Subject: Bench homogenizer for development laboratories

Hello,

We supply mixing equipment to development laboratories. We need an inline rotor-stator homogenizer: a bench machine that emulsifies and disperses liquid as it flows through. Our customers make small batches of creams, sauces and suspensions, some of them salty or mildly acid. We expect to sell about 200 a year at a mid-range price.

Feed comes by gravity from a vessel above, or from a pump, at up to 300 litres an hour, 2.5 bar and 100 °C. The rotor's edge should run at 20 m/s or more, and the thickest products absorb about 1.2 kW at the head. Users' hoses have DIN 11851 unions, DN 25 for the feed and DN 15 for the discharge. The head must also be heated or cooled with water at up to 1.5 bar, from hoses with G 1/8 ends.

So that the vessel can drain, the machine may stand no higher than 360 mm. It has 500 x 320 mm of bench, hoses and cables aside. Two people carry it, so 40 kg is the limit.

The head is taken apart and washed by hand, not cleaned in place. Opening the product chamber should take under five minutes with hand tools, and other mixing heads should fit the same drive. A leaking shaft seal must show outside and stay out of the bearings. With the hoses on, a 12 mm finger must not reach anything that turns.

The machine gets splashed and wiped, so its electrics need IP54. Supply is 460 V, 60 Hz, three-phase, from a 16 A IEC 60309 socket. We want an emergency stop, and no restart by itself after a power cut.

The maker will be an ordinary process-equipment builder with machining, sheet-metal, welding and finishing shops, and outside foundries, moulders, platers, heat treaters and component stockists.

Regards,
Laboratory equipment purchasing

## Design

## What the duty asks of the drive

The head needs 1.2 kW. A 1.1 kW motor falls short, so I take the next standard size, 1.5 kW, two-pole, at 3520 rpm. Its torque is 1500 / (2π x 3520 / 60) = 4.1 N m.

I design the chamber for 3 bar and the jacket for 2 bar. If 3 bar reached the outer seal, 103 mm in mean diameter, the head would be pushed apart by 0.3 x π/4 x 103² = 2.5 kN.

## Speed within 360 mm of height

| Layout | At the brief's limits | Verdict |
|---|---|---|
| Motor under the column, direct | 20 m/s at 3520 rpm needs a 109 mm rotor; motor 225 mm plus column 224 mm is 449 mm before feet or coupling | too tall |
| The same with a frequency converter | a 57 mm rotor needs 6700 rpm; still 449 mm | too tall, and adds a converter |
| Motor beside the column, belt between | 311 mm high, speed set by the pulleys | chosen |

Pulleys of 125 and 56 mm give 3520 x 125 / 56 = 7860 rpm. The 57 mm rotor then runs at π x 0.057 x 7860 / 60 = 23.4 m/s. At 210 mm centres the belt path is about 710 mm, which suits a stock 711 ribbed belt. It pulls 4.1 / 0.0625 = 66 N, or 16 N a rib over four ribs.

## A base that hides the belt

A solid 20 mm base plate of this outline weighs about 16 kg, some 12 kg more than a folded tray, and still leaves the belt uncovered. That would break the 40 kg limit. The base is therefore a 3 mm tray, 425 x 250 x 60 mm, with the belt inside and a cover below.

The motor slides 10 mm inward to fit the belt and 12 mm outward to tension it. Four T-nuts run in slots whose ends stop the travel. A screw through a welded lug pushes a block under the motor plate, and the four flange bolts clamp everything again. The 5 mm motor plate is needed because the motor's spigot stands 3.5 mm proud and the deck opening is only 72 mm wide.

## Keeping a fast shaft true

The shaft runs in a 6004 bearing above and a 6003 below, 94 mm apart between centres. The upper one locates it. The lower one has 0.5 mm of float, while 94 mm of steel warmed by 80 °C grows about 0.12 mm.

Rotor and stator each have two rings of teeth with 3 mm slots. The radial gap is 0.3 mm. The three spigots between lantern and stator can add 0.025 + 0.025 + 0.04 = 0.09 mm of offset, which leaves 0.21 mm. The foot's spigot, bearing play, run-out, bending and a hot rotor in a cooled stator must fit within that, and have yet to be added up. The stator's 4.5 mm spigot centres it before the teeth, which overlap by 3.7 mm, can meet. A washer under the rotor is ground to set the axial gap.

A key drives the rotor, and a nut clamps the stack at 17 N m. That is 17 / (0.2 x 0.008) = 10.6 kN, or 330 MPa in the 6.4 mm thread relief. With torsion I estimate 440 MPa, so the shaft is ordered cold-drawn with a yield of 550 MPa. A loose 6 mm pin through the lantern holds the shaft while the nut is turned.

## Opening the head, and keeping it shut

Inlet flange, stator and pump housing are stacked on two M8 studs under two cap nuts. At 12 N m each nut clamps 12 / (0.2 x 0.008) = 7.5 kN, so the pair gives 15 kN against 2.5 kN. Four studs would only double the work at each wash. A dowel lets the stack seat only with its jacket ports in line.

The jacket is a ring channel in the stator, 10 mm wide and 11 mm deep. The studs pass through it and leave 22 mm² on each side of the ring, 44 mm² together, against 28 mm² in the 6 mm port.

## Where a leak goes

A mechanical seal would not wear the shaft, but it costs more and needs more length. I choose a PTFE lip seal on a hard-chromed 17 mm track, where it rubs at 7 m/s. A leak falls on a slinger whose skirt overlaps a lip on the bearing cap by 3.3 mm. It is thrown outward, runs over window sills 3 mm below the web's upper face, and shows at a 2.3 mm slit under each guard.

## Pieces and how they are made

At 200 a year, casting patterns and press tools are hard to pay back, so everything starts from bar or sheet.

| Pieces | Material | Process | What it asks of the shape |
|---|---|---|---|
| Base | 304, 3 mm | laser, fold, TIG, polish | one bend radius, holes clear of bends |
| Corner plates, cover, motor plate, lug, direction plate | 304 | laser, then tap, countersink or roll | stock thickness, flat blanks |
| Guards | 316, 1 mm | laser, roll | 1.5 mm holes, large radius |
| T-nuts, tension block | 304 | mill, tap | at least one diameter of thread |
| Lantern, its foot, seal housing, bearing cap | 316 | turn, drill; mill the lantern | seats and spigots on one axis |
| Pump housing and outlet | 316L | turn, mill, weld, ream through the weld, polish | a flat seat and a bevel for full penetration |
| Inlet flange, stator, rotor | 316 | turn; mill the slots, broach the rotor | slots as wide as a stock cutter |
| Shaft | 316, cold-drawn | turn, mill, grind, chrome, polish | thread relief, standard grooves |
| Studs, cap nuts, rotor nut | 316, cold-drawn | turn, mill flats | bar sizes |
| Foot bosses | 304 | turn, tap | bar size |
| Sleeve, slinger, collar, spacer, washer | 316 | turn; broach the sleeve, tap the collar, grind the last two | plain faces |
| Pulleys | aluminium 6061-T6 | turn, broach, tap | through bore, hub long enough for a screw |

Motor, switch plug, stop button, belt, bearings, seals, feet, keys, circlips and fasteners are bought. The switch plug brings the emergency-off knob, the overload trip and an undervoltage release, which prevents a restart after a power cut.

That knob is only as near as the socket, so a second, latching stop button stands on the deck in front of the column. Its contact is in series with the undervoltage release, by way of the motor's terminal box and two more cores in the supply cable, so unlatching it does not restart the motor. Box and button are 84 mm deep; on the front wall they would make the machine 125 + 84 + 138 = 347 mm wide, past the 320 mm allowed. On the deck they stay within the width over the feet.

## Building it

1. Weld bosses, corner plates and lug into the base, and the outlet onto the pump housing.
2. Put the bearings on the shaft, lower it into the lantern, and fit cap, slinger, collar and foot. Bolt the column to the deck.
3. Fit motor plate, motor, T-nuts, pulleys and belt. Tension the belt, screw the stop button's box to the deck, then close the base and add the feet.
4. Fit guards, studs, seal housing and pump housing, then washer, key, rotor, sleeve and nut.
5. Add stator, inlet flange and cap nuts, and turn the shaft by hand.

## Verdict against the brief

| Target | Result |
|---|---|
| 200 a year | met; no casting or press tools |
| 20 m/s | met, 23.4 m/s at rated motor speed |
| 1.2 kW at the head | about 1.4 kW is left after a 5 % belt loss, so the motor suffices if lip seal and bearings take under 0.2 kW, which is to be measured; the belt's life at this load is to be tested |
| 300 l/h | to be tested; each rotor ring has 24 x 3 x 4 = 288 mm² of slots, so 0.29 m/s |
| 2.5 bar, 100 °C | clamping suffices; tightness to be tested |
| Salty or mildly acid products | not shown; the wetted steel is 316 and 316L, but hot salt can attack the chromed track and crack the tightly clamped shaft end; both need a soak test, and a more resistant material if they fail |
| Jacket at 1.5 bar | to be tested |
| DIN 11851 and G 1/8 connections | met |
| 360 mm high | met, 311 mm, or 316 mm with the feet screwed out |
| 500 x 320 mm | met, 435 x 276 mm at full belt take-up and over the feet |
| 40 kg | met, 36 kg allowed; the pieces are estimated at 32.5 kg |
| Chamber open in five minutes | to be tested; two nuts, after the jacket is drained |
| Other heads on the same drive | met; the stack lifts off the studs, the rotor off its key |
| Leak visible, bearings dry | to be tested |
| No finger contact, hoses on | met; the widest open gap is 8 mm, at the fan cowl |
| IP54 | met, motor IP55, switch IP54 and stop button IP65 |
| Supply, emergency stop, no restart | met; the stop button on the deck is within reach wherever the socket is, and trips the plug's undervoltage release |
| Mid-range price | not costed; shop hours and bought parts have to be priced, and the buyer has to be asked for a figure |

Trade-offs, three of which stay open:
- The lip seal must not run dry, so the motor has to start after the feed and stop before the vessel is empty. Nothing in the model enforces this yet: a liquid sensor in the feed must do so.
- The rotor stack has no O-rings, so product can creep in and the stack must come apart for washing. Its nut takes removable threadlocker. Before release the joints need O-rings, and the nut a lock that puts no adhesive in the product.
- Only the studs hold the seal housing.
- The belt is tensioned from below, with the cover off.
- The column's rocking frequency on the 3 mm deck is unknown. A tap test on the first machine must show that it is clear of the 131 Hz running speed; if it is not, the deck needs a stiffening plate under the column.

One danger I do not accept: with a hose off, a finger can touch the rotor nut 4.5 mm below the inlet face, or the rotor's edge 47.5 mm inside the outlet. Before release, a safety switch at each union and one at the head must keep the motor from running while any of them is open, and from restarting when it is closed. The rotor's run-down has to be timed against unscrewing a union. This protection is missed so far: it has to be worked out how a switch senses the nut of a user's own hose, and where each switch can sit and withstand heat and washing. The model still lacks these safety switches.

design.py (build123d, millimetres) builds the pieces and their assembly, and ends with product, the parts list, where each made piece names the folder of its shop programs. Its other words: bodies: what moves as one, the first standing still; joins: how the copies of a body hold; joints: a tree, each at 0 in the pose drawn; after: joints that move first; holds_by: the pair that keeps a setting, or hand, or load; stops: copies that meet at the end of a range; couples: gears, screws, belts and cables; followers: pushed along until they touch; cables: drawn only; order: each copy with the way it comes from, and how far; show: about six seconds of the product at work; beside: lies by the product; pushed: stays until it is moved on; bends: pressed aside as the other moves; yearly: how many are made in a year; spec: the ratings, loads, sizes and flows of such a product. Part 1 of 2:

FILE: design.py
"""Laboratory inline rotor-stator disperser: a belt-driven mixing column and a flange motor on a folded stainless base."""
from math import asin, cos, degrees, hypot, radians, sin, tan

from build123d import *


# Shop standards
EDGE = 0.5  # broken edge
FIT, HEAD_FIT, RUN, TIGHT = 0.05, 0.08, 0.02, 0.01  # off a spigot, off a spigot that is parted for cleaning, off a hub seat, onto a bearing seat
G18 = 9.728  # G 1/8, ISO 228
PITCH = {4: 0.7, 5: 0.8, 6: 1, 8: 1.25, 10: 1.5, G18: 0.907}
TAP_DRILL = {4: 3.3, 5: 4.2, 6: 5, 8: 6.8, 10: 8.5, G18: 8.8}
CLEAR = {4: 4.5, 5: 5.5, 6: 6.6, 8: 9, 10: 11}
COUNTERSINK = 13.44  # ISO 10642 M6
CORD, GROOVE_W, GROOVE_DEEP = 1.78, 2.4, 1.35  # O-rings and their grooves

# Base
BASE_L, BASE_W, BASE_H, BASE_CUT = 425, 250, 60, 40
SHEET, BEND_R = 3, 3
FOLD = BEND_R + SHEET
WING = BEND_R * tan(radians(22.5)) - 0.1  # the walls meet in narrow vees, which the welder fills and grinds flush
BASE_X = BASE_L / 2 - 95  # the column's axis is the origin
FOOT_D, FOOT_H, FOOT_STUD = 50, 21, 14
FOOT_X, FOOT_Y = 152.5, 113  # from the middle of the base
DECK = FOOT_H + BASE_H
DECK_HOLE = 72  # under column and motor
CORNER_T, CORNER_IN, CORNER_Y, CORNER_GAP = 5, 30, 70, 0.1  # plates under the corners
BOSS_D, BOSS_H, BOSS_PIN = 16, 10, 11
COVER_T, COVER_GAP, COVER_SCREW_Y, COVER_HOLE = 2, 1, 78, 6.6  # its holes take up the scatter of the welded corner plates

# Motor: IEC flange FF165, shaft 24 x 50
CENTRES = 210  # with the belt tight
FLANGE_D, FLANGE_T, PAD_T, PAD_W, FLANGE_PCD, PILOT_D, PILOT_H = 200, 10, 12, 30, 165, 130, 3.5
MOTOR_SHAFT_D, MOTOR_SHAFT_L = 24, 50
MOTOR_H, CORE_D, SHIELD_D, SHIELD_H = 225, 126, 136, 30
TIE_R, TIE_RIB, TIE_LUG, TIE_ANGLES = 76, 10, 18, (60, 180, 300)
EYE_R, EYE_W = 84, 22  # bosses for lifting eyes
FIN_T, FIN_PITCH, END_FINS, FIN_BEVEL = 9, 13.5, (18, 32.5, 47), 28  # a fin would be FIN_T thick at the middle, and tapers
COWL_Z, COWL_HALF, COWL_ARC, COWL_CORNER, COWL_WALL = 163, 78, 145, 22, 2
COWL_BAND, COWL_TAPER, COWL_FLAT, COWL_DROP, COWL_EDGE = 25, 4, 126, 15, 9
GRILLE_R, GRILLE_HUB, GRILLE_PITCH, GRILLE_HOLE, CANOPY_R = 58, 40, 9.5, 7, 69
CLIP_UP, CLIP_W, CLIP_H, COWL_BOSS = 8, 13, 11, 84  # the cowl's clip window and screw boss
BOX_W, BOX_H, BOX_Z, BOX_FROM, BOX_TO = 90, 86, 69, 86, 118
BOX_R, BOX_BASE, BOX_NECK, BOX_CLEAR = 4, 7, 12, 16
GLAND_D, GLAND_L, GLAND_X, GLAND_DEEP = 20, 24, 101, 12  # cable entry
FAN_D, FAN_Z, FAN_H, AIR_GAP = 120, 184, 30, 8  # the air leaves the cowl by a gap too narrow for a finger
TAG_L, TAG_H, TAG_T, TAG_Z, TAG_TURN = 64, 13, 0.8, 180, -3  # direction plate
RIVET_D, RIVET_SPAN = 2, 58

# Supply: a switch plug on the motor's cable, and an earth lead from the motor's outer terminal to a stud on the base's back
SWITCH_L, SWITCH_W, SWITCH_H, SWITCH_AT, SWITCH_TURN, CABLE_D = 120, 80, 70, (370, 250), 50, 10
EARTH_Z, EARTH_DEEP, EARTH_STUD_X, EARTH_STUD_Z, EARTH_SEAT, EARTH_D = 41, 9, 270, 45, 0.8, 4.2
KNOB_AT = [SWITCH_AT[0] + SWITCH_L / 2 * cos(radians(SWITCH_TURN)), SWITCH_AT[1] + SWITCH_L / 2 * sin(radians(SWITCH_TURN)), SWITCH_H]
RING_LUG_D, RING_LUG_L, RING_LUG_T, BARREL_D = 10, 16, 0.8, 5.4

# Stop button: a box on the deck, in front of the column and clear of the sliding motor plate
STOP_AT, STOP_W, STOP_H, STOP_D, STOP_UP = (42, -101), 68, 54, 40, 30
STOP_LUG, STOP_LUG_Y, STOP_SPAN, STOP_GLAND = (90, 12, 3), -6, 80, (16, 26)  # the gland sits beside the lug's screw, not over it

# Motor plate and belt tensioner
PLATE_T, PLATE_W, PLATE_LEFT, PLATE_RIGHT, PLATE_CUT = 5, 216, -121, 106, 25
SLIT_W, SLIT_Y, SLIT_END = 4, 101.5, -39
SLACK, TAKE_UP, SLOT_W = 10, 12, 14  # the motor slides toward the column to fit the belt, and away to tension it, also when it has stretched
TRAVEL = SLACK + TAKE_UP
TNUT_L, TNUT_W, TNUT_H, TONGUE_W, TONGUE_H = 24, 20, 9.5, SLOT_W - 0.4, 2.5
BLOCK_X, BLOCK_L, BLOCK_W, BLOCK_H, BLOCK_SPAN = -77, 15, 40, 20, 24
LUG_X, LUG_T, LUG_W, LUG_H, LUG_HOLE, TENSION_L = 102, 8, 20, 20, 12, 45  # a ring spanner passes between screw and deck
MOTOR_Z, TENSION_Z, TENSION_TIP = DECK + PLATE_T, DECK - SHEET - LUG_HOLE, CENTRES + BLOCK_X - BLOCK_L / 2
LOCK_NUT_H = 5.2  # ISO 4032 M6
LOCK_NUT_RUN = int(LUG_X - LOCK_NUT_H - TENSION_TIP + TENSION_L)  # back to the screw's head

# Belt drive: ISO 9982 profile PJ
BIG_D, SMALL_D, RIM_H, HUB_H, BIG_HUB, SMALL_HUB = 125, 56, 13, 14, 44, 32
RIBS, RIB_PITCH, RIB_ANGLE, RIB_ROOT, RIB_DEEP, RIB_H, BELT_BACK = 4, 2.34, 40, 0.4, 2.1, 1.7, 1.8
PULLEY_Z = 38
SET_Z, SET_L, SET_CONE, SET_IN, DIMPLE_D = PULLEY_Z + HUB_H / 2, 10, 3, 2, 6  # ISO 4027 M8 cone points, seated in the shafts
# DIN 6885 A keys: width, height, length, depth in the shaft
MOTOR_KEY, PULLEY_KEY, ROTOR_KEY, KEY_PLAY = (8, 7, 40, 4), (5, 5, 22, 3), (4, 4, 45, 2.5), 0.3

# Column
SKIRT_D, SKIRT_RIM, SKIRT_H = 125, 4, 17
NOSE_D, NOSE_L, REGISTER_H, WELL_D, WELL_Z, COLUMN_PCD = 50, 14, 4, 72, 11, 90
LEDGE_D, FLOAT = 31, 0.5  # the lower bearing floats above a ledge
DRAIN_D, DRAIN_AT = 5, (32, 0)  # the well drains between the runs of the belt
SCREW_SEAT_D, SCREW_SEAT_H, LANTERN_THREAD = 11, 6.5, 12  # M6 socket screws
LANTERN_D, LANTERN_H = 100, 109
LOWER_BORE, UPPER_BORE, WEB_Z, WEB_T, WEB_HOLE, SEAT_DEEP = 80, 75, 63, 12, 36, 9
WINDOW_ANGLE, WINDOW_CORNER, SILL_Z = 38, 9, 72  # a leak runs off the web onto the lower sills, and out under the guards
LOCK_Z, LOCK_D, LOCK_REST_D, LOCK_REST = 24, 6.5, 8, 4  # the locking pin passes the shaft's cross hole and rests in the far wall
LOCK_PIN_D, LOCK_PIN_L, LOCK_PIN_AT = 6, 120, (60, 160)  # it is a loose tool, and lies behind the base
GUARD_H, GUARD_T, GUARD_PLAY, GUARD_CORNER, GUARD_ANGLE, GUARD_SCREW, RECESS_R = 35, 1, 0.3, 2, 50, 45, 5
MESH_D, MESH_PITCH, MESH_ROWS, MESH_COLUMNS = 1.5, 2.7, 11, 26
SPOT_D, SPOT_DEEP, PLUG_D, PLUG_H, PLUG_L = 15, 1.5, 14, 3, 8  # DIN 908 plugs
LANTERN_Z = DECK + SKIRT_H
WEB_TOP = WEB_Z + WEB_T

# Bearings (bore, outside, width, inner ring's shoulder) and circlips (groove, thickness, ring's other diameter)
UPPER, LOWER = (20, 42, 12, 27), (17, 35, 10, 22.8)
UPPER_CLIP, LOWER_CLIP, SEAL_CLIP, CLIP_PLAY = (19, 1.2, 23.4), (16.2, 1, 20.2), (29.4, 1.2, 25), 0.1
CAP_D, CAP_T, CAP_PCD, LIP_D, LIP_H = 70, 5, 58, 39, 4
SLIP_BORE, SPACER_D, SPACER_H, COLLAR_D, COLLAR_H = 20.1, 26, 1.5, 28, 8
SLINGER_D, SLINGER_H, SLINGER_HUB, SLINGER_SKIRT, SLINGER_DEEP = 45, 6.5, 30, 41, 4
BEARING_Z = LANTERN_Z + WEB_TOP - SEAT_DEEP
CLIP_Z = BEARING_Z + UPPER[2] + SPACER_H
SLINGER_Z = CLIP_Z + UPPER_CLIP[1]

# Head
HEAD_D, SEAL_H, PUMP_H, STATOR_H, INLET_T, INLET_H = 108, 6, 30, 19, 8.5, 43
CHAMBER_D, CHAMBER_R, SPIGOT_D, SPIGOT_H, FLOOR_D, FLOOR_T, PLUG_IN = 68, 4, 76, 4.5, 54, 6.9, 3.5  # the spigot centres the stator before its teeth reach the rotor's
INNER_GROOVE, OUTER_GROOVE = 72.4, 103  # mean diameters
SEAL_BORE, SEAL_D, SEAL_W, SEAL_OVER, SEAL_LIP, SEAL_STOP = 17, 28, 7, 0.1, 25, 1.5
JACKET_W, JACKET_DEEP, PORT_D, PORT_THREAD = 10, 11, 6, 11
STUD_R, STUD_HOLE = 44, 8.5
STUD_IN, STUD_OUT, STUD_THREAD, STUD_AF, STUD_FLAT, STUD_FLAT_Z = 12, 9, 15, 6, 6, 30
STUD_SEAT_D, STUD_CORD = 16.4, 3  # a 90 degree cone presses each O-ring onto its stud and the seal housing
DOWEL_D, DOWEL_L, DOWEL_BORE, DOWEL_ANGLE = 4, 28, 3.98, 45  # stator and inlet flange seat only with the jacket's ports in line
DOWEL_HOLE, DOWEL_DEEP = 5, 5.5
NUT_AF, NUT_HEX, NUT_DOME, NUT_H = 13, 7.5, 12.5, 16
NUT_FACE_D, NUT_FACE_H, NUT_SEAT_D, NUT_SEAT_H = 16, 2.5, 11.9, 1.15  # round bearing face, and the recess that grips its O-ring
NECK_D, NECK_R, CONE_D, CONE_H, BEVEL = 38, 3, 66, 3, 2
THROAT_D, MOUTH_D = 31, 38
OUTLET_Z, OUTLET_D, OUTLET_L, OUTLET_R = 15, 20, 23.5, 2
OUTLET_SEAT, OUTLET_IN, WELD_BEVEL = 24, 1.5, 1.5
# DIN 11851 male ends: thread, pitch, its length, bore, depth of the cone, gasket's inside, outside and groove depth
DN25 = dict(d=52, pitch=25.4 / 6, length=14, bore=26, cone=7, inside=30, outside=39.8, groove=3.5)  # Rd 52 x 1/6
DN15 = dict(d=34, pitch=25.4 / 8, length=12, bore=16, cone=4, inside=18, outside=25.8, groove=3)  # Rd 34 x 1/8
RD_FLANK, RD_ROUND, RD_UNDER, SEAT_ANGLE = 15, 0.2385, 0.2, 15  # DIN 405: half angle, radius of root and crest in pitches, outside under size
SEAL_Z = LANTERN_Z + LANTERN_H
PUMP_Z = SEAL_Z + SEAL_H
STATOR_Z = PUMP_Z + PUMP_H
INLET_Z = STATOR_Z + STATOR_H
STUD_L = STUD_IN + INLET_Z + INLET_T - SEAL_Z + STUD_OUT

# Rotor and stator, two rings of teeth each
ROTOR_D, ROTOR_BORE, ROTOR_HUB, ROTOR_H, DISC_Z, DISC_T, HUB_R = 57, 12, 20, 19.5, 4.5, 5, 2
GAP, TOOTH_T, TOOTH_H, EYE_D, STATOR_WEB = 0.3, 2.25, 4, 39, 1
ROTOR_SLOTS, STATOR_SLOTS, SLOT = 24, 30, 3
WASHER_BORE, WASHER_H, SLEEVE_H = 12.1, 1, 38
TIP_D, TIP_AF, TIP_PIN, TIP_HEX, TIP_H, TIP_THREAD = 11.5, 10, 2, 11, 18.5, 10.5  # rotor nut
RING_1, RING_2 = 24, ROTOR_D / 2 + GAP  # radii inside the stator's two rings of teeth

# Shaft: heights of its shoulders
SHAFT_Z, TRACK_Z, SHOULDER_Z, THREAD_Z, SHAFT_TOP = 36, 195, 223.5, 277.5, 290
SHAFT_D, PULLEY_BORE, RELIEF_D, RELIEF_W = 24, 16, 6.4, 2.5
CHROME = 0.1  # hard chrome on the seal's track, as polished
TRACK_D = SEAL_BORE - 2 * CHROME  # under the chrome
UNDERCUT_D, UNDERCUT_W = 11.8, 1  # lets the rotor washer lie flat on its shoulder
PULLEY_KEY_Z, ROTOR_KEY_Z, MOTOR_KEY_Z = 51, 251, 59
ROTOR_Z = SHOULDER_Z + WASHER_H
TIP_Z = ROTOR_Z + ROTOR_H + SLEEVE_H
TEETH_Z = ROTOR_Z + DISC_Z + DISC_T + GAP - STATOR_Z  # tips of the stator's teeth

UP, DOWN = (Align.CENTER, Align.CENTER, Align.MIN), (Align.CENTER, Align.CENTER, Align.MAX)
TOP, UNDER, BACK, CUT = [0, 0, 1], [0, 0, -1], [0, 1, 0], Mode.SUBTRACT


def polar(r, angle):
    return r * cos(radians(angle)), r * sin(radians(angle))


def circle_of(r, count, first=0):
    return [polar(r, first + 360 * i / count) for i in range(count)]


def radial(r, angle, z):
    """A place on a cylinder, with z pointing outward."""
    return Rot(0, 0, angle) * Pos(r, 0, z) * Rot(0, 90, 0)


def below(points, z=0):
    """Places on a lower face, with z pointing outward."""
    return [Pos(x, y, z) * Rot(180, 0, 0) for x, y in points]


def behind(x, y, z):
    """A place on a rear face, with z pointing outward and x down."""
    return Pos(x, y, z) * radial(0, 90, 0)


def octagon(length, width, cut):
    x, y = length / 2, width / 2
    return [(cut - x, -y), (x - cut, -y), (x, cut - y), (x, y - cut), (x - cut, y), (cut - x, y), (-x, y - cut), (-x, cut - y)]


def section(*corners):
    """Half section of a round piece. A corner is (r, z), (r, z, chamfer) or (r, z, 0, radius)."""
    with BuildSketch() as sketch:
        Polygon(*[corner[:2] for corner in corners], align=None)
        for r, z, *edge in corners:
            if any(edge):
                corner = sketch.vertices().sort_by_distance((r, z, 0))[0]
                chamfer(corner, edge[0]) if edge[0] else fillet(corner, edge[1])
    return Plane.XZ * sketch.face()


def ring(inside, outside, z0, z1, edge=0):
    """Half section of a plain ring, or of a groove."""
    return section(*[(d / 2, z, edge if d else 0) for d, z in ((inside, z0), (outside, z0), (outside, z1), (inside, z1))])


def sink(d, depth):
    Cylinder(d / 2, depth, align=DOWN, mode=CUT)


def drilled(d, depth):
    """How deep a blind thread is drilled."""
    return round(depth + 2 * PITCH[d], 1)


def tapped(d, depth):
    sink(d, depth)
    sink(TAP_DRILL[d], drilled(d, depth))


def key_seat(key, shaft_d, z):
    with BuildPart() as seat:
        with BuildSketch(Plane.YZ.offset(shaft_d / 2 - key[3])), Locations((0, z)):
            SlotOverall(key[2], key[0], rotation=90)
        extrude(amount=key[1])
    return seat.part


def keyway_to(key, bore):
    return bore / 2 - key[3] + key[1] + KEY_PLAY


def keyway(key, bore):
    Box(keyway_to(key, bore), key[0], 200, align=(Align.MIN, Align.CENTER, Align.CENTER), mode=CUT)


def dimple(shaft_d, z):
    """The seat of a set screw's cone point, opposite the key."""
    return radial(shaft_d / 2, 180, z) * Cone(0, DIMPLE_D / 2, DIMPLE_D / 2, align=DOWN, mode=Mode.PRIVATE)


def flats(across, z0, z1):
    """What is cut away round a hexagon."""
    with BuildPart() as waste:
        with BuildSketch(Plane.XY.offset(z0)):
            Circle(across)
            RegularPolygon(across / 2, 6, major_radius=False, mode=CUT)
        extrude(amount=z1 - z0)
    return waste.part


FEET = [(BASE_X + sx * FOOT_X, sy * FOOT_Y) for sx in (-1, 1) for sy in (-1, 1)]
COVER_SCREWS = [(BASE_X + sx * FOOT_X, sy * COVER_SCREW_Y) for sx in (-1, 1) for sy in (-1, 1)]
FLANGE_BOLTS = circle_of(FLANGE_PCD / 2, 4, 45)
BLOCK_SCREWS = [(BLOCK_X, side * BLOCK_SPAN / 2) for side in (-1, 1)]
STOP_SCREWS = [(STOP_AT[0] + side * STOP_SPAN / 2, STOP_AT[1] + STOP_LUG_Y) for side in (-1, 1)]
ENTRIES = [Pos(GLAND_X, side * BOX_W / 2, BOX_Z) * radial(0, side * 90, 0) for side in (1, -1)]  # of the terminal box: supply behind, stop button in front
DECK_BOLTS, LANTERN_SCREWS = circle_of(COLUMN_PCD / 2, 4), circle_of(COLUMN_PCD / 2, 4, 45)
CAP_SCREWS, STUDS = circle_of(CAP_PCD / 2, 3, 90), circle_of(STUD_R, 2, 90)
DOWEL = polar(STUD_R, DOWEL_ANGLE)
GUARD_SCREWS = [window + side * GUARD_SCREW for window in (0, 180) for side in (-1, 1)]
GUARD_R, GUARD_Z = LANTERN_D / 2 - GUARD_T, LANTERN_H - GUARD_H / 2


def inset_octagon(by):
    return octagon(BASE_L - 2 * by, BASE_W - 2 * by, BASE_CUT - 2 * by * tan(radians(22.5)) / 2 ** 0.5)


DECK_CORNERS = [Vector(BASE_X + x, y) for x, y in inset_octagon(FOLD)]


def deck_cutouts():
    with BuildSketch() as holes:
        Circle(DECK_HOLE / 2)
        with Locations(DECK_BOLTS):
            Circle(CLEAR[8] / 2)
        with Locations(STOP_SCREWS):
            Circle(CLEAR[4] / 2)
        with Locations((CENTRES + (TAKE_UP - SLACK) / 2, 0)):
            SlotCenterToCenter(TRAVEL, DECK_HOLE)
            with Locations((BLOCK_X, 0)):
                RectangleRounded(BLOCK_L + TRAVEL + 4, BLOCK_W + 4, 2)
            with Locations(FLANGE_BOLTS):
                RectangleRounded(TNUT_L + TRAVEL, SLOT_W, (SLOT_W - TONGUE_W) / 2)
    return holes.sketch


def side_wall(length):
    """One wall of the base, folded down about the x axis; along its bend it grows to meet its neighbours."""
    with BuildPart() as wall:
        with BuildSketch(Plane.YZ):
            Circle(FOLD)
            Circle(BEND_R, mode=CUT)
            Rectangle(FOLD, FOLD, align=Align.MIN, mode=Mode.INTERSECT)
            with Locations((BEND_R, 0)):
                Rectangle(SHEET, BASE_H - FOLD, align=(Align.MIN, Align.MAX))
        extrude(amount=length / 2 + WING)
        with BuildSketch(Plane.XZ.shift_origin((length / 2, 0, 1)), Plane.XY.shift_origin((length / 2 + WING, 1, 0))):
            Rectangle(FOLD, 2 * FOLD, align=Align.MIN)
        loft(ruled=True, mode=CUT)
        mirror(about=Plane.YZ)
    return wall.part


def make_base():
    with BuildPart() as part:
        with BuildSketch():
            Polygon(*DECK_CORNERS, align=None)
            add(deck_cutouts(), mode=CUT)
        extrude(amount=-SHEET)
        for a, b in zip(DECK_CORNERS, DECK_CORNERS[1:] + DECK_CORNERS[:1]):
            add(Plane((a + b) / 2 - (0, 0, FOLD), x_dir=a - b, z_dir=(0, 0, 1)) * side_wall((b - a).length))
    return part.part


def make_corner_plate():
    """Its origin is the axis of the foot."""
    with BuildPart() as part:
        with BuildSketch():
            Polygon(*[(x - FOOT_X, y - FOOT_Y) for x, y in inset_octagon(SHEET + CORNER_GAP)], align=None)
            with Locations((-CORNER_IN, CORNER_Y - FOOT_Y)):
                Rectangle(BASE_L, BASE_W, align=Align.MIN, mode=Mode.INTERSECT)
        extrude(amount=CORNER_T / 2, both=True)
        Hole(BOSS_PIN / 2)
        with Locations((0, COVER_SCREW_Y - FOOT_Y)):
            Hole(5 / 2)
    return part.part


def make_foot_boss():
    with BuildPart() as part:
        pin = BOSS_PIN / 2 - 0.1
        revolve(section((4, EDGE - CORNER_T), (pin, EDGE - CORNER_T), (pin, 0), (BOSS_D / 2, 0), (BOSS_D / 2, BOSS_H, EDGE), (4, BOSS_H)), Axis.Z)
    return part.part


def make_cover():
    with BuildPart() as part:
        with BuildSketch():
            with Locations((BASE_X, 0)):
                Rectangle(BASE_L - 2 * (SHEET + COVER_GAP), BASE_W - 2 * BASE_CUT - COVER_GAP)
                Rectangle(2 * (FOOT_X - COVER_GAP) - FOOT_D, BASE_W - 2 * (SHEET + COVER_GAP))
            fillet(vertices(), COVER_T)
            with Locations(COVER_SCREWS):
                Circle(COVER_HOLE / 2, mode=CUT)
        extrude(amount=COVER_T)
    return part.part

def make_motor_plate():
    with BuildPart() as part:
        with BuildSketch():
            with Locations(((PLATE_LEFT + PLATE_RIGHT) / 2, 0)):
                Polygon(*octagon(PLATE_RIGHT - PLATE_LEFT, PLATE_W, PLATE_CUT))
            with Locations([((PLATE_LEFT + SLIT_END) / 2, side * SLIT_Y) for side in (-1, 1)]):
                SlotOverall(SLIT_END - PLATE_LEFT, SLIT_W, mode=CUT)
            Circle(PILOT_D / 2 + 0.2, mode=CUT)
            with Locations(FLANGE_BOLTS):
                Circle(CLEAR[10] / 2, mode=CUT)
        extrude(amount=PLATE_T)
        with Locations([(x, y, PLATE_T) for x, y in BLOCK_SCREWS]):
            CounterSinkHole(CLEAR[6] / 2, COUNTERSINK / 2, counter_sink_angle=90)
    return part.part


def make_t_nut():
    """Its tongue runs in a slot of the deck; the flange bolt clamps motor, plate and deck against it."""
    with BuildPart() as part:
        Box(TNUT_L, TNUT_W, TNUT_H, align=DOWN)
        Box(TNUT_L, TONGUE_W, TONGUE_H, align=UP)
        Hole(10 / 2)
    return part.part


def make_tension_block():
    """The tension screw pushes it, and with it the motor, away from the column."""
    with BuildPart() as part:
        Box(BLOCK_L, BLOCK_W, BLOCK_H, align=DOWN)
        with GridLocations(0, BLOCK_SPAN, 1, 2):
            Hole(6 / 2)
    return part.part


def make_tension_lug():
    """Its origin is on the screw's axis."""
    with BuildPart() as part:
        with BuildSketch(), Locations((LUG_H / 2 - LUG_HOLE, 0)):
            Rectangle(LUG_H, LUG_W)
        extrude(amount=LUG_T)
        Hole(6 / 2)
    return part.part


RIB_HEIGHTS = [HUB_H + RIM_H / 2 + (i - (RIBS - 1) / 2) * RIB_PITCH for i in range(RIBS)]

def rib(r, z, deep):
    """Flanks of one PJ groove in a rim of radius r, down to that depth."""
    half = [(r - down, RIB_ROOT / 2 + (RIB_DEEP - down) * tan(radians(RIB_ANGLE / 2))) for down in (0, deep)]
    return [(x, z - w) for x, w in half] + [(x, z + w) for x, w in half[::-1]]


def pulley(d, hub, bore, key):
    with BuildPart() as part:
        top = HUB_H + RIM_H
        revolve(section((bore / 2, 0, EDGE), (hub / 2, 0, EDGE), (hub / 2, HUB_H), (d / 2, HUB_H, EDGE), (d / 2, top, EDGE), (bore / 2, top, 0.3)), Axis.Z)
        revolve([section(*rib(d / 2, z, RIB_DEEP)) for z in RIB_HEIGHTS], Axis.Z, mode=CUT)
        keyway(key, bore)
        with Locations(radial(hub / 2, 180, HUB_H / 2)):
            sink(8, hub / 2)
    return part.part


def make_motor_pulley():
    return pulley(BIG_D, BIG_HUB, MOTOR_SHAFT_D, MOTOR_KEY)


def make_shaft_pulley():
    return pulley(SMALL_D, SMALL_HUB, PULLEY_BORE, PULLEY_KEY)


def make_lantern_foot():
    with BuildPart() as part:
        register, top, ledge = (LOWER_BORE - FIT) / 2, SKIRT_H + REGISTER_H, -LOWER[2] - FLOAT
        revolve(section((LEDGE_D / 2, -NOSE_L, EDGE), (NOSE_D / 2, -NOSE_L, 1), (NOSE_D / 2, 0), (SKIRT_D / 2, 0, EDGE), (SKIRT_D / 2, SKIRT_RIM),
                        (LANTERN_D / 2, SKIRT_H), (register, SKIRT_H), (register, top, 1), (WELL_D / 2, top, EDGE), (WELL_D / 2, WELL_Z),
                        (LOWER[1] / 2, WELL_Z, 1), (LOWER[1] / 2, ledge), (LEDGE_D / 2, ledge)), Axis.Z)
        with Locations(below(DECK_BOLTS)):
            sink(8, top)
        with Locations(below(LANTERN_SCREWS)):
            sink(CLEAR[6], top)
            sink(SCREW_SEAT_D, SCREW_SEAT_H)
        with Locations(DRAIN_AT):
            Hole(DRAIN_D / 2)
    return part.part


def window():
    """Its sill reaches in to the rim of the bearing cap."""
    with BuildSketch() as sketch:
        Polygon((0, 0), *[polar(0.65 * LANTERN_D, side * WINDOW_ANGLE) for side in (-1, 1)], align=None)
        Circle(CAP_D / 2, mode=CUT)
        fillet(vertices().filter_by(lambda v: v.X < CAP_D / 2), WINDOW_CORNER)
    return sketch.sketch


def guard_recess():
    """The guard lies flush; the recess runs out with the cutter's radius."""
    with BuildSketch() as sketch:
        SlotArc(CenterArc((0, 0), GUARD_R + RECESS_R, -GUARD_ANGLE, 2 * GUARD_ANGLE, mode=Mode.PRIVATE), 2 * RECESS_R)
    return sketch.sketch


def make_lantern():
    with BuildPart() as part:
        seat = WEB_TOP - SEAT_DEEP
        revolve(section((LOWER_BORE / 2, 0, EDGE), (LANTERN_D / 2, 0, 0.3), (LANTERN_D / 2, LANTERN_H, 0.3), (UPPER_BORE / 2, LANTERN_H, EDGE), (UPPER_BORE / 2, WEB_TOP),
                        (UPPER[1] / 2, WEB_TOP, EDGE), (UPPER[1] / 2, seat), (WEB_HOLE / 2, seat), (WEB_HOLE / 2, WEB_Z), (LOWER_BORE / 2, WEB_Z)), Axis.Z)
        for cut in (window(), guard_recess()):
            with BuildSketch(Plane.XY.offset(SILL_Z)), PolarLocations(0, 2):
                add(cut)
            extrude(amount=LANTERN_H - SILL_Z, mode=CUT)
        with Locations(below(LANTERN_SCREWS)):
            tapped(6, LANTERN_THREAD)
        with Locations([(x, y, LANTERN_H) for x, y in STUDS]):
            tapped(8, STUD_IN + 2)
        with Locations([(x, y, WEB_TOP) for x, y in CAP_SCREWS]):
            sink(5, WEB_T)
        with Locations([radial(LANTERN_D / 2, angle, GUARD_Z) for angle in GUARD_SCREWS]):
            sink(4, LANTERN_D / 4)
        with Locations(radial(LANTERN_D / 2, 180, LOCK_Z)):
            sink(SPOT_D, SPOT_DEEP)
            sink(G18, LANTERN_D / 4)
            sink(LOCK_REST_D, (LANTERN_D + LOWER_BORE) / 2 + LOCK_REST)
    return part.part


def mesh():
    """The guard's holes, as distances along its middle surface and up from its middle."""
    rise = MESH_PITCH * cos(radians(30))
    return [((i - (MESH_COLUMNS - 1 - row % 2) / 2) * MESH_PITCH, (row - (MESH_ROWS - 1) / 2) * rise) for row in range(MESH_ROWS) for i in range(MESH_COLUMNS - row % 2)]


def make_guard():
    with BuildPart() as part:
        half = GUARD_H / 2 - GUARD_PLAY
        revolve(Rot(0, 0, -GUARD_ANGLE) * ring(2 * GUARD_R, LANTERN_D, -half, half), Axis.Z, 2 * GUARD_ANGLE)
        fillet(edges().filter_by(GeomType.LINE).group_by(SortBy.LENGTH)[0], GUARD_CORNER)
        with Locations([radial(GUARD_R, degrees(along / (GUARD_R + GUARD_T / 2)), z) for along, z in mesh()]):
            Hole(MESH_D / 2, 2 * GUARD_T)
        with Locations([radial(GUARD_R, side * GUARD_SCREW, 0) for side in (-1, 1)]):
            Hole(CLEAR[4] / 2, 2 * GUARD_T)
    return part.part


# Shaft, from below: diameter, height of its upper end, chamfers at its lower and upper end
SHAFT_STEPS = [(PULLEY_BORE - RUN, PULLEY_Z + HUB_H + RIM_H, EDGE, 0), (LOWER[0] + TIGHT, DECK, 0, 0), (SHAFT_D, BEARING_Z, 1.5, EDGE), (UPPER[0] + TIGHT, TRACK_Z, 0, 1),
               (TRACK_D, SHOULDER_Z, 0, 0.8), (ROTOR_BORE - RUN, THREAD_Z, 0, EDGE), (8, SHAFT_TOP, 0, 1)]
SHAFT_GROOVES = [(LOWER_CLIP[0], DECK - LOWER[2] - LOWER_CLIP[1] - CLIP_PLAY, LOWER_CLIP[1] + CLIP_PLAY), (UPPER_CLIP[0], CLIP_Z - CLIP_PLAY, UPPER_CLIP[1] + CLIP_PLAY),
                 (UNDERCUT_D, SHOULDER_Z, UNDERCUT_W), (RELIEF_D, THREAD_Z, RELIEF_W)]


def shaft_blank(stock={}):
    """The stepped shaft; stock is what stays on the diameters that are ground."""
    corners, low = [(0, 0)], 0
    for d, z, first, last in SHAFT_STEPS:
        r = d / 2 + stock.get(d, 0)
        corners += [(r, low, first), (r, z - SHAFT_Z, last)]
        low = z - SHAFT_Z
    return section(*corners, (0, low))


def make_shaft():
    """The lip seal's track is ground under size, built up with hard chrome, and polished to 17 h11 and Ra 0.2."""
    with BuildPart() as part:
        revolve(shaft_blank(), Axis.Z)
        revolve([ring(d, SHAFT_D, z - SHAFT_Z, z + w - SHAFT_Z) for d, z, w in SHAFT_GROOVES], Axis.Z, mode=CUT)
        add([key_seat(PULLEY_KEY, PULLEY_BORE, PULLEY_KEY_Z - SHAFT_Z), key_seat(ROTOR_KEY, ROTOR_BORE, ROTOR_KEY_Z - SHAFT_Z)], mode=CUT)
        with Locations(radial(0, 0, LANTERN_Z + LOCK_Z - SHAFT_Z)):
            Hole(LOCK_D / 2, SHAFT_D)  # for the locking pin
        add(dimple(PULLEY_BORE, SET_Z - SHAFT_Z), mode=CUT)
    return part.part


def make_bearing_cap():
    """Shuts in the upper bearing's outer ring; its lip stands inside the slinger's skirt."""
    with BuildPart() as part:
        grip, top = UPPER[2] - SEAT_DEEP, CAP_T + LIP_H
        revolve(section((UPPER[1] / 2, 0, EDGE), (CAP_D / 2, 0, EDGE), (CAP_D / 2, CAP_T, EDGE), (LIP_D / 2, CAP_T), (LIP_D / 2, top, 0.3),
                        (WEB_HOLE / 2, top, 0.3), (WEB_HOLE / 2, grip), (UPPER[1] / 2, grip)), Axis.Z)
        with Locations(CAP_SCREWS):
            Hole(CLEAR[5] / 2)
    return part.part


def plain(inside, outside, height, edge=0):
    with BuildPart() as part:
        revolve(ring(inside, outside, 0, height, edge), Axis.Z)
    return part.part


def make_bearing_spacer():
    """Ground to suit, so that the circlip just enters its groove."""
    return plain(SLIP_BORE, SPACER_D, SPACER_H)


def make_slinger():
    """Throws a leak of the lip seal out toward the windows."""
    with BuildPart() as part:
        revolve(ring(SLIP_BORE, SLINGER_D, 0, SLINGER_H, 0.3), Axis.Z)
        revolve(ring(SLINGER_HUB, SLINGER_SKIRT, 0, SLINGER_DEEP), Axis.Z, mode=CUT)
        revolve(ring(0, UPPER[0] + 2 * GROOVE_DEEP, (SLINGER_H - GROOVE_W) / 2, (SLINGER_H + GROOVE_W) / 2), Axis.Z, mode=CUT)
    return part.part


def make_collar():
    with BuildPart() as part:
        revolve(ring(SLIP_BORE, COLLAR_D, 0, COLLAR_H, 0.3), Axis.Z)
        with Locations(radial(COLLAR_D / 2, 180, COLLAR_H / 2)):
            sink(4, COLLAR_D / 2)
    return part.part


# In the seal housing: the lip seal's back, and the middles of the O-rings round it and round the spigot
SEAL_BACK = SEAL_H + FLOOR_T - SEAL_STOP - SEAL_W
SEAL_RING, FLOOR_RING = SEAL_BACK + SEAL_W / 2, SEAL_H + FLOOR_T / 2 + 0.25


def make_seal_housing():
    with BuildPart() as part:
        low, high, top = (UPPER_BORE - FIT) / 2, (FLOOR_D - FIT) / 2, SEAL_H + FLOOR_T
        revolve(section((SEAL_D / 2, -PLUG_IN, 1), (low, -PLUG_IN, EDGE), (low, 0), (HEAD_D / 2, 0, (HEAD_D - LANTERN_D) / 2), (HEAD_D / 2, SEAL_H, 0.3), (high, SEAL_H),
                        (high, top, 0.3), (SEAL_LIP / 2, top, 0.3), (SEAL_LIP / 2, top - SEAL_STOP), (SEAL_D / 2, top - SEAL_STOP)), Axis.Z)
        revolve([ring(0, SEAL_CLIP[0], SEAL_BACK - SEAL_CLIP[1] - CLIP_PLAY, SEAL_BACK),
                 ring(0, SEAL_D + 2 * GROOVE_DEEP, SEAL_RING - GROOVE_W / 2, SEAL_RING + GROOVE_W / 2),
                 ring(FLOOR_D - 2 * GROOVE_DEEP, HEAD_D, FLOOR_RING - GROOVE_W / 2, FLOOR_RING + GROOVE_W / 2)], Axis.Z, mode=CUT)
        with Locations(STUDS):
            Hole(STUD_HOLE / 2)
    return part.part


def head_top(h):
    """Upper corners of a ring of the head, from the outside in, with the recess for the next ring's spigot."""
    return (HEAD_D / 2, h, 0.3), (SPIGOT_D / 2, h, 0.3), (SPIGOT_D / 2, h - SPIGOT_H), (CHAMBER_D / 2, h - SPIGOT_H)


def head_spigot():
    r = (SPIGOT_D - HEAD_FIT) / 2
    return (r, -SPIGOT_H, 0.3), (r, 0), (HEAD_D / 2, 0, 0.3)


def face_grooves(h):
    """Mean diameter and top of the two O-ring grooves in a ring of the head."""
    return (INNER_GROOVE, h - SPIGOT_H), (OUTER_GROOVE, h)


def cut_face_grooves(h):
    revolve([ring(d - GROOVE_W, d + GROOVE_W, z - GROOVE_DEEP, z) for d, z in face_grooves(h)], Axis.Z, mode=CUT)


def make_pump_housing():
    with BuildPart() as part:
        revolve(section((FLOOR_D / 2, 0, 1), (HEAD_D / 2, 0, 0.3), *head_top(PUMP_H), (CHAMBER_D / 2, FLOOR_T, 0, CHAMBER_R), (FLOOR_D / 2, FLOOR_T, 0.3)), Axis.Z)
        cut_face_grooves(PUMP_H)
        with Locations(below(STUDS)):
            CounterSinkHole(STUD_HOLE / 2, STUD_SEAT_D / 2, counter_sink_angle=90)
        with Locations((*DOWEL, PUMP_H)):
            sink(DOWEL_HOLE, DOWEL_DEEP)
        with Locations(radial(HEAD_D / 2, 180, OUTLET_Z)):
            sink(OUTLET_SEAT, OUTLET_IN)
            sink(DN15["bore"], HEAD_D / 2)
        with Locations(radial(HEAD_D / 2, 0, OUTLET_Z)):  # jacket port
            sink(SPOT_D, SPOT_DEEP)
            tapped(G18, PORT_THREAD)
        with Locations((STUD_R, 0, PUMP_H)):
            sink(PORT_D, PUMP_H - OUTLET_Z)
    return part.part


def male_end(dn, top, neck, fillet_r):
    """Corners of a DIN 11851 male end, from its neck round to its bore."""
    back, face, bevel = top - dn["length"], top - dn["cone"], dn["pitch"] / 2
    mouth = dn["outside"] / 2 + dn["cone"] * tan(radians(SEAT_ANGLE))
    crest = (dn["d"] - RD_UNDER) / 2
    return (neck / 2, back, 0, fillet_r), (crest, back, bevel), (crest, top, bevel), (mouth, top), (dn["outside"] / 2, face), (dn["bore"] / 2, face)


def cut_male_end(dn, top):
    """The gasket's groove and the round thread."""
    face, pitch, r = top - dn["cone"], dn["pitch"], dn["d"] / 2
    revolve(ring(dn["inside"], dn["outside"], face - dn["groove"], face), Axis.Z, mode=CUT)
    middle, vee, curve = r - pitch / 4, pitch / 4 / tan(radians(RD_FLANK)), RD_ROUND * pitch
    form = section((middle - vee, 0, 0, curve), (middle + vee, pitch / 2, 0, curve), (middle - vee, pitch), (2 * r, pitch),
                   (2 * r, -pitch), (middle - vee, -pitch), (middle + vee, -pitch / 2, 0, curve))
    groove = (form & ring(0, 2 * r + 1, -0.46 * pitch, 0.46 * pitch)).face()
    turn = sweep(groove, Helix(pitch, pitch, r, mode=Mode.PRIVATE), is_frenet=True, mode=Mode.PRIVATE)
    for i in range(5):
        add(Pos(0, 0, top - i * pitch) * turn, mode=CUT)


def outlet_blank():
    return section((DN15["bore"] / 2, 0), (OUTLET_D / 2, 0, WELD_BEVEL), *male_end(DN15, OUTLET_L, OUTLET_D, OUTLET_R))


def make_outlet():
    """Set on a flat of the pump housing and welded right through; the two are then reamed as one, so that no crevice stays."""
    with BuildPart() as part:
        revolve(outlet_blank(), Axis.Z)
        cut_male_end(DN15, OUTLET_L)
    return part.part


def inlet_blank():
    throat = INLET_H - DN25["length"]
    return section((MOUTH_D / 2, -SPIGOT_H, EDGE), *head_spigot(), (HEAD_D / 2, INLET_T, BEVEL), (CONE_D / 2, INLET_T), (NECK_D / 2, INLET_T + CONE_H, 0, NECK_R),
                   *male_end(DN25, INLET_H, NECK_D, NECK_R), (DN25["bore"] / 2, throat + 2), (THROAT_D / 2, throat - 4), (THROAT_D / 2, INLET_T + CONE_H))


def make_inlet_flange():
    with BuildPart() as part:
        revolve(inlet_blank(), Axis.Z)
        with Locations(STUDS):
            Hole(STUD_HOLE / 2)
        with Locations((-STUD_R, 0)):
            Hole(G18 / 2)
        with Locations(below([DOWEL])):
            sink(DOWEL_HOLE, DOWEL_DEEP)
        cut_male_end(DN25, INLET_H)
    return part.part


def make_stator():
    """Its teeth point down between the rotor's; the ring channel in its wall is the jacket."""
    with BuildPart() as part:
        outside = RING_2 + TOOTH_T
        revolve(section((RING_1, TEETH_Z), (outside, TEETH_Z), (outside, -SPIGOT_H), *head_spigot(), *head_top(STATOR_H),
                        (CHAMBER_D / 2, STATOR_WEB, 0, CHAMBER_R), (RING_1, STATOR_WEB, EDGE)), Axis.Z)
        cut_face_grooves(STATOR_H)
        revolve([ring(2 * (RING_1 + TOOTH_T), 2 * RING_2, TEETH_Z, TEETH_Z + TOOTH_H), ring(2 * STUD_R - JACKET_W, 2 * STUD_R + JACKET_W, 0, JACKET_DEEP)], Axis.Z, mode=CUT)
        with Locations((0, 0, TEETH_Z)), PolarLocations((RING_1 + outside) / 2, STATOR_SLOTS):
            Box(outside - RING_1 + SLOT, SLOT, TOOTH_H, align=UP, mode=CUT)
        with Locations(STUDS):
            Hole(STUD_HOLE / 2)
        with Locations((-STUD_R, 0)):
            Hole(PORT_D / 2)
        with Locations(DOWEL):
            Hole(DOWEL_BORE / 2)
    return part.part


ROTOR_GROOVE = RING_1 - GAP, RING_1 + TOOTH_T + GAP  # the stator's first ring runs between these radii


def make_rotor():
    with BuildPart() as part:
        disc = DISC_Z + DISC_T
        tips = disc + TOOTH_H
        revolve(section((ROTOR_BORE / 2, 0, 0.3), (ROTOR_HUB / 2, 0), (ROTOR_HUB / 2, DISC_Z, 0, HUB_R), (ROTOR_D / 2, DISC_Z, EDGE), (ROTOR_D / 2, tips),
                        (ROTOR_HUB / 2, tips), (ROTOR_HUB / 2, ROTOR_H), (ROTOR_BORE / 2, ROTOR_H, 0.3)), Axis.Z)
        revolve([ring(ROTOR_HUB, EYE_D, disc, tips), ring(2 * ROTOR_GROOVE[0], 2 * ROTOR_GROOVE[1], disc, tips)], Axis.Z, mode=CUT)
        with Locations((0, 0, disc)), PolarLocations((EYE_D + ROTOR_D) / 4, ROTOR_SLOTS):
            Box((ROTOR_D - EYE_D) / 2 + SLOT, SLOT, TOOTH_H, align=UP, mode=CUT)
        keyway(ROTOR_KEY, ROTOR_BORE)
    return part.part


def make_rotor_washer():
    """Sets the axial gap between rotor and stator: it is ground to suit, with the shaft lifted through its end float."""
    return plain(WASHER_BORE, ROTOR_HUB, WASHER_H)

def make_rotor_sleeve():
    with BuildPart() as part:
        revolve(section((ROTOR_BORE / 2, 0, 0.3), (ROTOR_HUB / 2, 0), (ROTOR_HUB / 2, SLEEVE_H), (ROTOR_BORE / 2, SLEEVE_H, EDGE)), Axis.Z)
        keyway(ROTOR_KEY, ROTOR_BORE)
    return part.part


def make_rotor_nut():
    with BuildPart() as part:
        pin, cone = ROTOR_BORE / 2 - 0.1, (ROTOR_HUB - TIP_D) / 2
        revolve(section((0, -TIP_PIN), (pin, -TIP_PIN, 0.3), (pin, 0), (ROTOR_HUB / 2, 0), (ROTOR_HUB / 2, 1), (TIP_D / 2, 1 + cone),
                        (TIP_D / 2, TIP_H - 2.5), (1, TIP_H), (0, TIP_H)), Axis.Z)
        add(flats(TIP_AF, TIP_HEX, TIP_H), mode=CUT)
        with Locations(below([(0, 0)], -TIP_PIN)):
            tapped(8, TIP_PIN + TIP_THREAD)
    return part.part


def make_stud():
    with BuildPart() as part:
        revolve(ring(0, 8, 0, STUD_L, 0.8), Axis.Z)
        with Locations([radial(STUD_AF / 2, angle, STUD_FLAT_Z) for angle in (0, 180)]):
            Box(STUD_FLAT, 8, 8, align=UP, mode=CUT)
    return part.part


def cap_nut_blank():
    return section((0, NUT_SEAT_H), (NUT_SEAT_D / 2, NUT_SEAT_H), (NUT_SEAT_D / 2, 0), (NUT_FACE_D / 2, 0, 0.2), (NUT_FACE_D / 2, NUT_HEX - 1), (NUT_DOME / 2, NUT_HEX),
                   (NUT_DOME / 2, NUT_H, 0, NUT_DOME / 2 - 0.5), (0, NUT_H))


def make_cap_nut():
    with BuildPart() as part:
        revolve(cap_nut_blank(), Axis.Z)
        add(flats(NUT_AF, NUT_FACE_H, NUT_H), mode=CUT)
        with Locations(below([(0, 0)])):
            tapped(8, STUD_OUT + 2)
    return part.part


TAG_AXIS = Pos(0, COWL_ARC - COWL_HALF, TAG_Z) * Rot(0, 0, TAG_TURN - 90)  # the axis of the cowl's front side, x toward the plate

RIVET_ANGLES = [side * degrees(RIVET_SPAN / 2 / COWL_ARC) for side in (-1, 1)]


def make_direction_plate():
    with BuildPart() as part:
        half = degrees(TAG_L / 2 / COWL_ARC)
        revolve(Rot(0, 0, -half) * ring(2 * COWL_ARC, 2 * (COWL_ARC + TAG_T), -TAG_H / 2, TAG_H / 2), Axis.Z, 2 * half)
        with Locations([radial(COWL_ARC, angle, 0) for angle in RIVET_ANGLES]):
            Hole(RIVET_D / 2 + 0.2, 2 * TAG_T)
    return part.part


# Bought parts


def cowl_outline(inset=0):
    with BuildSketch() as sketch:
        Circle(2 * COWL_HALF)
        for centre in circle_of(COWL_ARC - COWL_HALF, 4):
            with Locations(centre):
                Circle(COWL_ARC - inset, mode=Mode.INTERSECT)
        fillet(vertices().group_by(lambda v: round(hypot(v.X, v.Y)))[-1], COWL_CORNER - inset)
    return sketch.sketch


def make_motor():
    with BuildPart() as part:
        with BuildSketch(Plane.XY.offset(SHIELD_H)):  # fins
            with Locations(*GridLocations(FIN_PITCH, 0, 8, 1).local_locations, *[Pos(0, side * y) * Rot(0, 0, 90) for y in END_FINS for side in (-1, 1)]):
                Polygon((FIN_T / 2, 0), (0, FLANGE_D / 2), (-FIN_T / 2, 0), (0, -FLANGE_D / 2))
            add(cowl_outline(COWL_WALL), mode=Mode.INTERSECT)
        extrude(amount=COWL_Z + 4 - SHIELD_H)
        revolve(section((SHIELD_D / 2 + 4, SHIELD_H), (FLANGE_D / 2, SHIELD_H), (FLANGE_D / 2, SHIELD_H + FIN_BEVEL)), Axis.Z, mode=CUT)
        with Locations((BOX_FROM, 0, BOX_Z)):  # the fins stop short of the terminal box
            Box(2 * (BOX_FROM - END_FINS[-1] + FIN_T / 2), FLANGE_D, BOX_H + BOX_CLEAR, mode=CUT)
        revolve(section((0, -PILOT_H), (PILOT_D / 2, -PILOT_H), (PILOT_D / 2, 0), (FLANGE_D / 2, 0), (FLANGE_D / 2, FLANGE_T, 0, 1.5), (SHIELD_D / 2, FLANGE_T, 0, 3),
                        (SHIELD_D / 2, SHIELD_H - 2, 0, 2), (CORE_D / 2, SHIELD_H - 2), (CORE_D / 2, COWL_Z), (0, COWL_Z)), Axis.Z)
        with BuildSketch(Plane.XY.offset(COWL_Z)):  # upper end shield
            add(cowl_outline(COWL_WALL + AIR_GAP))
        extrude(amount=4)
        with BuildSketch():  # bolt pads
            with PolarLocations(FLANGE_PCD / 2, 4, 45):
                Rectangle(FLANGE_D - SHIELD_D + 8, PAD_W)
            Circle(FLANGE_D / 2 - 2, mode=Mode.INTERSECT)
        extrude(amount=PAD_T)
        for reach, width, angles, z0, z1 in ((TIE_R + 1, TIE_LUG, TIE_ANGLES, 0, SHIELD_H), (TIE_R - 1, TIE_RIB, TIE_ANGLES, 0, COWL_Z),
                                             (EYE_R, EYE_W, (-45, 45), BOX_Z + (BOX_H + BOX_CLEAR) / 2, COWL_Z)):  # lugs and ribs of the tie rods, bosses
            with BuildSketch(Plane.XY.offset(z0)), Locations([Rot(0, 0, angle) * Pos(reach / 2, 0) for angle in angles]):
                RectangleRounded(reach, width, BOX_R)
            extrude(amount=z1 - z0)
        for start, end, less in ((0, BOX_FROM, BOX_NECK), (BOX_FROM - BOX_BASE, BOX_FROM - 1, 0), (BOX_FROM, BOX_TO, 0)):  # terminal box: neck, base and lid
            with BuildSketch(Plane.YZ.offset(start)), Locations((0, BOX_Z)):
                RectangleRounded(BOX_W - less, BOX_H - less, BOX_R)
            extrude(amount=end - start)
        fillet(faces().sort_by(Axis.X)[-1].edges(), 2)
        with Locations(radial(COWL_HALF, 180, COWL_Z + CLIP_UP)):  # nose in the cowl's clip window
            Box(CLIP_H - 2, CLIP_W - 2, COWL_HALF - FAN_D / 2, align=DOWN)
        with Locations(ENTRIES):
            sink(GLAND_D, GLAND_DEEP)
        with Locations(behind(GLAND_X, BOX_W / 2, EARTH_Z)):
            tapped(5, EARTH_DEEP)
        with Locations([(x, y, PAD_T) for x, y in FLANGE_BOLTS]):
            sink(12, PAD_T)
        Hole(MOTOR_SHAFT_D / 2 + 0.05)
    return part.part


def cowl_body(inset):
    with BuildPart() as body:
        with BuildSketch(Plane.XY.offset(COWL_Z)):
            add(cowl_outline(inset))
        extrude(amount=COWL_BAND)
        extrude(faces().sort_by(Axis.Z)[-1], MOTOR_H - COWL_Z - COWL_BAND, taper=COWL_TAPER)
        top = MOTOR_H - inset
        revolve(section((0, COWL_Z), (FLANGE_D / 2, COWL_Z), (FLANGE_D / 2, top - COWL_DROP), (COWL_FLAT / 2, top), (0, top)), Axis.Z, mode=Mode.INTERSECT)
        fillet(faces().filter_by(GeomType.CONE).sort_by(Axis.Z)[-1].outer_wire().edges().filter_by(lambda e: e.center().Z < top - 1), COWL_EDGE - inset)
    return body.part


def make_fan_cowl():
    with BuildPart() as part:
        add(cowl_body(0))
        with BuildSketch(Plane(origin=(0, 0, COWL_Z + CLIP_UP), z_dir=(*polar(1, TIE_ANGLES[2]), 0), x_dir=(0, 0, 1)).offset(CORE_D / 2)):  # boss of the cowl's screw
            SlotOverall(2 * CLIP_UP, CLIP_W)
        extrude(amount=COWL_BOSS - CORE_D / 2)
        add(cowl_body(COWL_WALL), mode=CUT)
        with Locations(radial(COWL_BOSS, TIE_ANGLES[2], COWL_Z + CLIP_UP)):
            Sphere(3.5)
        with BuildSketch(Plane.XY.offset(MOTOR_H)):
            rows = [i * GRILLE_PITCH for i in range(-6, 7)]
            with Locations([(x, y) for x in rows for y in rows if GRILLE_HUB / 2 - 2 < hypot(x, y) < GRILLE_R]):
                Rectangle(GRILLE_HOLE, GRILLE_HOLE)
            Circle(GRILLE_HUB / 2, mode=CUT)
            Circle(GRILLE_HOLE / 2)
            with Locations(circle_of(CANOPY_R, 2)):  # for a rain canopy
                Circle(2.5)
        extrude(amount=-8, mode=CUT)
        with Locations(radial(COWL_HALF, 180, COWL_Z + CLIP_UP)):  # clip window
            Box(CLIP_H, CLIP_W, 2 * COWL_WALL + 1, mode=CUT)
        with Locations([TAG_AXIS * radial(COWL_ARC, angle, 0) for angle in RIVET_ANGLES]):
            Hole(RIVET_D / 2, 2 * COWL_WALL)
    return part.part


def make_motor_shaft():
    """The fitter spots the dimple through the pulley's tapped hole, with the grooves of both pulleys in line."""
    with BuildPart() as part:
        revolve(ring(0, MOTOR_SHAFT_D, -MOTOR_SHAFT_L, FAN_Z + FAN_H, 1), Axis.Z)
        add([key_seat(MOTOR_KEY, MOTOR_SHAFT_D, MOTOR_KEY_Z - MOTOR_Z), dimple(MOTOR_SHAFT_D, SET_Z - MOTOR_Z)], mode=CUT)
    return part.part


def make_fan():
    with BuildPart() as part:
        Cylinder(FAN_D / 2, 2, align=UP)
        Cylinder(GRILLE_HUB / 2 - 2, FAN_H, align=UP)
        with PolarLocations(FAN_D / 4, 7):
            Box(FAN_D / 2 - 1, 2, FAN_H, align=UP)
        Hole(MOTOR_SHAFT_D / 2)
    return part.part


def make_belt():
    lean = 90 + degrees(asin((BIG_D - SMALL_D) / 2 / CENTRES))
    with BuildPart() as part:
        with BuildLine() as path:
            small = CenterArc((0, 0), SMALL_D / 2, lean, 360 - 2 * lean)
            big = CenterArc((CENTRES, 0), BIG_D / 2, -lean, 2 * lean)
            Line(small @ 1, big @ 0)
            Line(big @ 1, small @ 0)
        back, low, high = SMALL_D / 2 + BELT_BACK, RIB_HEIGHTS[0] - RIB_PITCH / 2, RIB_HEIGHTS[-1] + RIB_PITCH / 2
        ribs = [corner for z in RIB_HEIGHTS for corner in rib(SMALL_D / 2, z, RIB_H)]
        sweep(Rot(0, 0, lean) * section((back, high), (back, low), (SMALL_D / 2, low), *ribs, (SMALL_D / 2, high)), path.wire())
    return part.part


def make_foot():
    with BuildPart() as part:
        revolve(section((0, 0), (FOOT_D / 2, 0, 0, 2), (FOOT_D / 2, FOOT_H, 0, 1), (4, FOOT_H), (4, FOOT_H + FOOT_STUD, EDGE), (0, FOOT_H + FOOT_STUD)), Axis.Z)
    return part.part


def make_lip_seal():
    with BuildPart() as part:
        r, body, outside = TRACK_D / 2, SEAL_BORE / 2 + 1.5, (SEAL_D + SEAL_OVER) / 2
        revolve(section((body, 0), (outside, 0), (outside, SEAL_W, EDGE), (body + 1, SEAL_W), (body + 1, SEAL_W - 2),
                        (r + 0.6, SEAL_W), (r, SEAL_W), (r, SEAL_W - 1.5), (body, SEAL_W - 3.5)), Axis.Z)
    return part.part


def bearing_rings(bore, outside, width, shoulder):
    return plain(bore, shoulder, width, EDGE), plain(shoulder + 0.6, outside, width, EDGE)


def circlip(groove, thickness, other):
    with BuildPart() as part:
        revolve(ring(min(groove, other), max(groove, other), 0, thickness), Axis.Z, 335)
    return part.part


def o_ring(bore, cord):
    with BuildPart() as part:
        Torus((bore + cord) / 2, cord / 2)
    return part.part


def gasket(dn):
    with BuildPart() as part:
        inside, outside, h = dn["inside"] / 2, round(dn["outside"]) / 2, dn["groove"] + 1.5
        crown = (outside - inside) / 2 - 0.1
        revolve(section((inside, 0), (outside, 0), (outside, h, 0, crown), (inside, h, 0, crown)), Axis.Z)
    return part.part


def screw(d, length, head=None, hexagon=None, socket=None, point=None):
    """The shank points down from z = 0. head: corners of a round head; hexagon: (across flats, height); socket: (across flats, top, depth); point: length of a cone point."""
    with BuildPart() as part:
        if hexagon:
            revolve(section((0, 0), (hexagon[0] / 2 / cos(radians(30)) + 0.1, 0), (hexagon[0] / 2 / cos(radians(30)) + 0.1, hexagon[1], hexagon[0] / 12), (0, hexagon[1])), Axis.Z)
            add(flats(hexagon[0], 0, hexagon[1]), mode=CUT)
        revolve(section((0, -length), (d / 2, -length, point or d / 10), *(head or [(d / 2, 0), (0, 0)])), Axis.Z)
        if socket:
            with BuildSketch(Plane.XY.offset(socket[1])):
                RegularPolygon(socket[0] / 2, 6, major_radius=False)
            extrude(amount=-socket[2], mode=CUT)
    return part.part
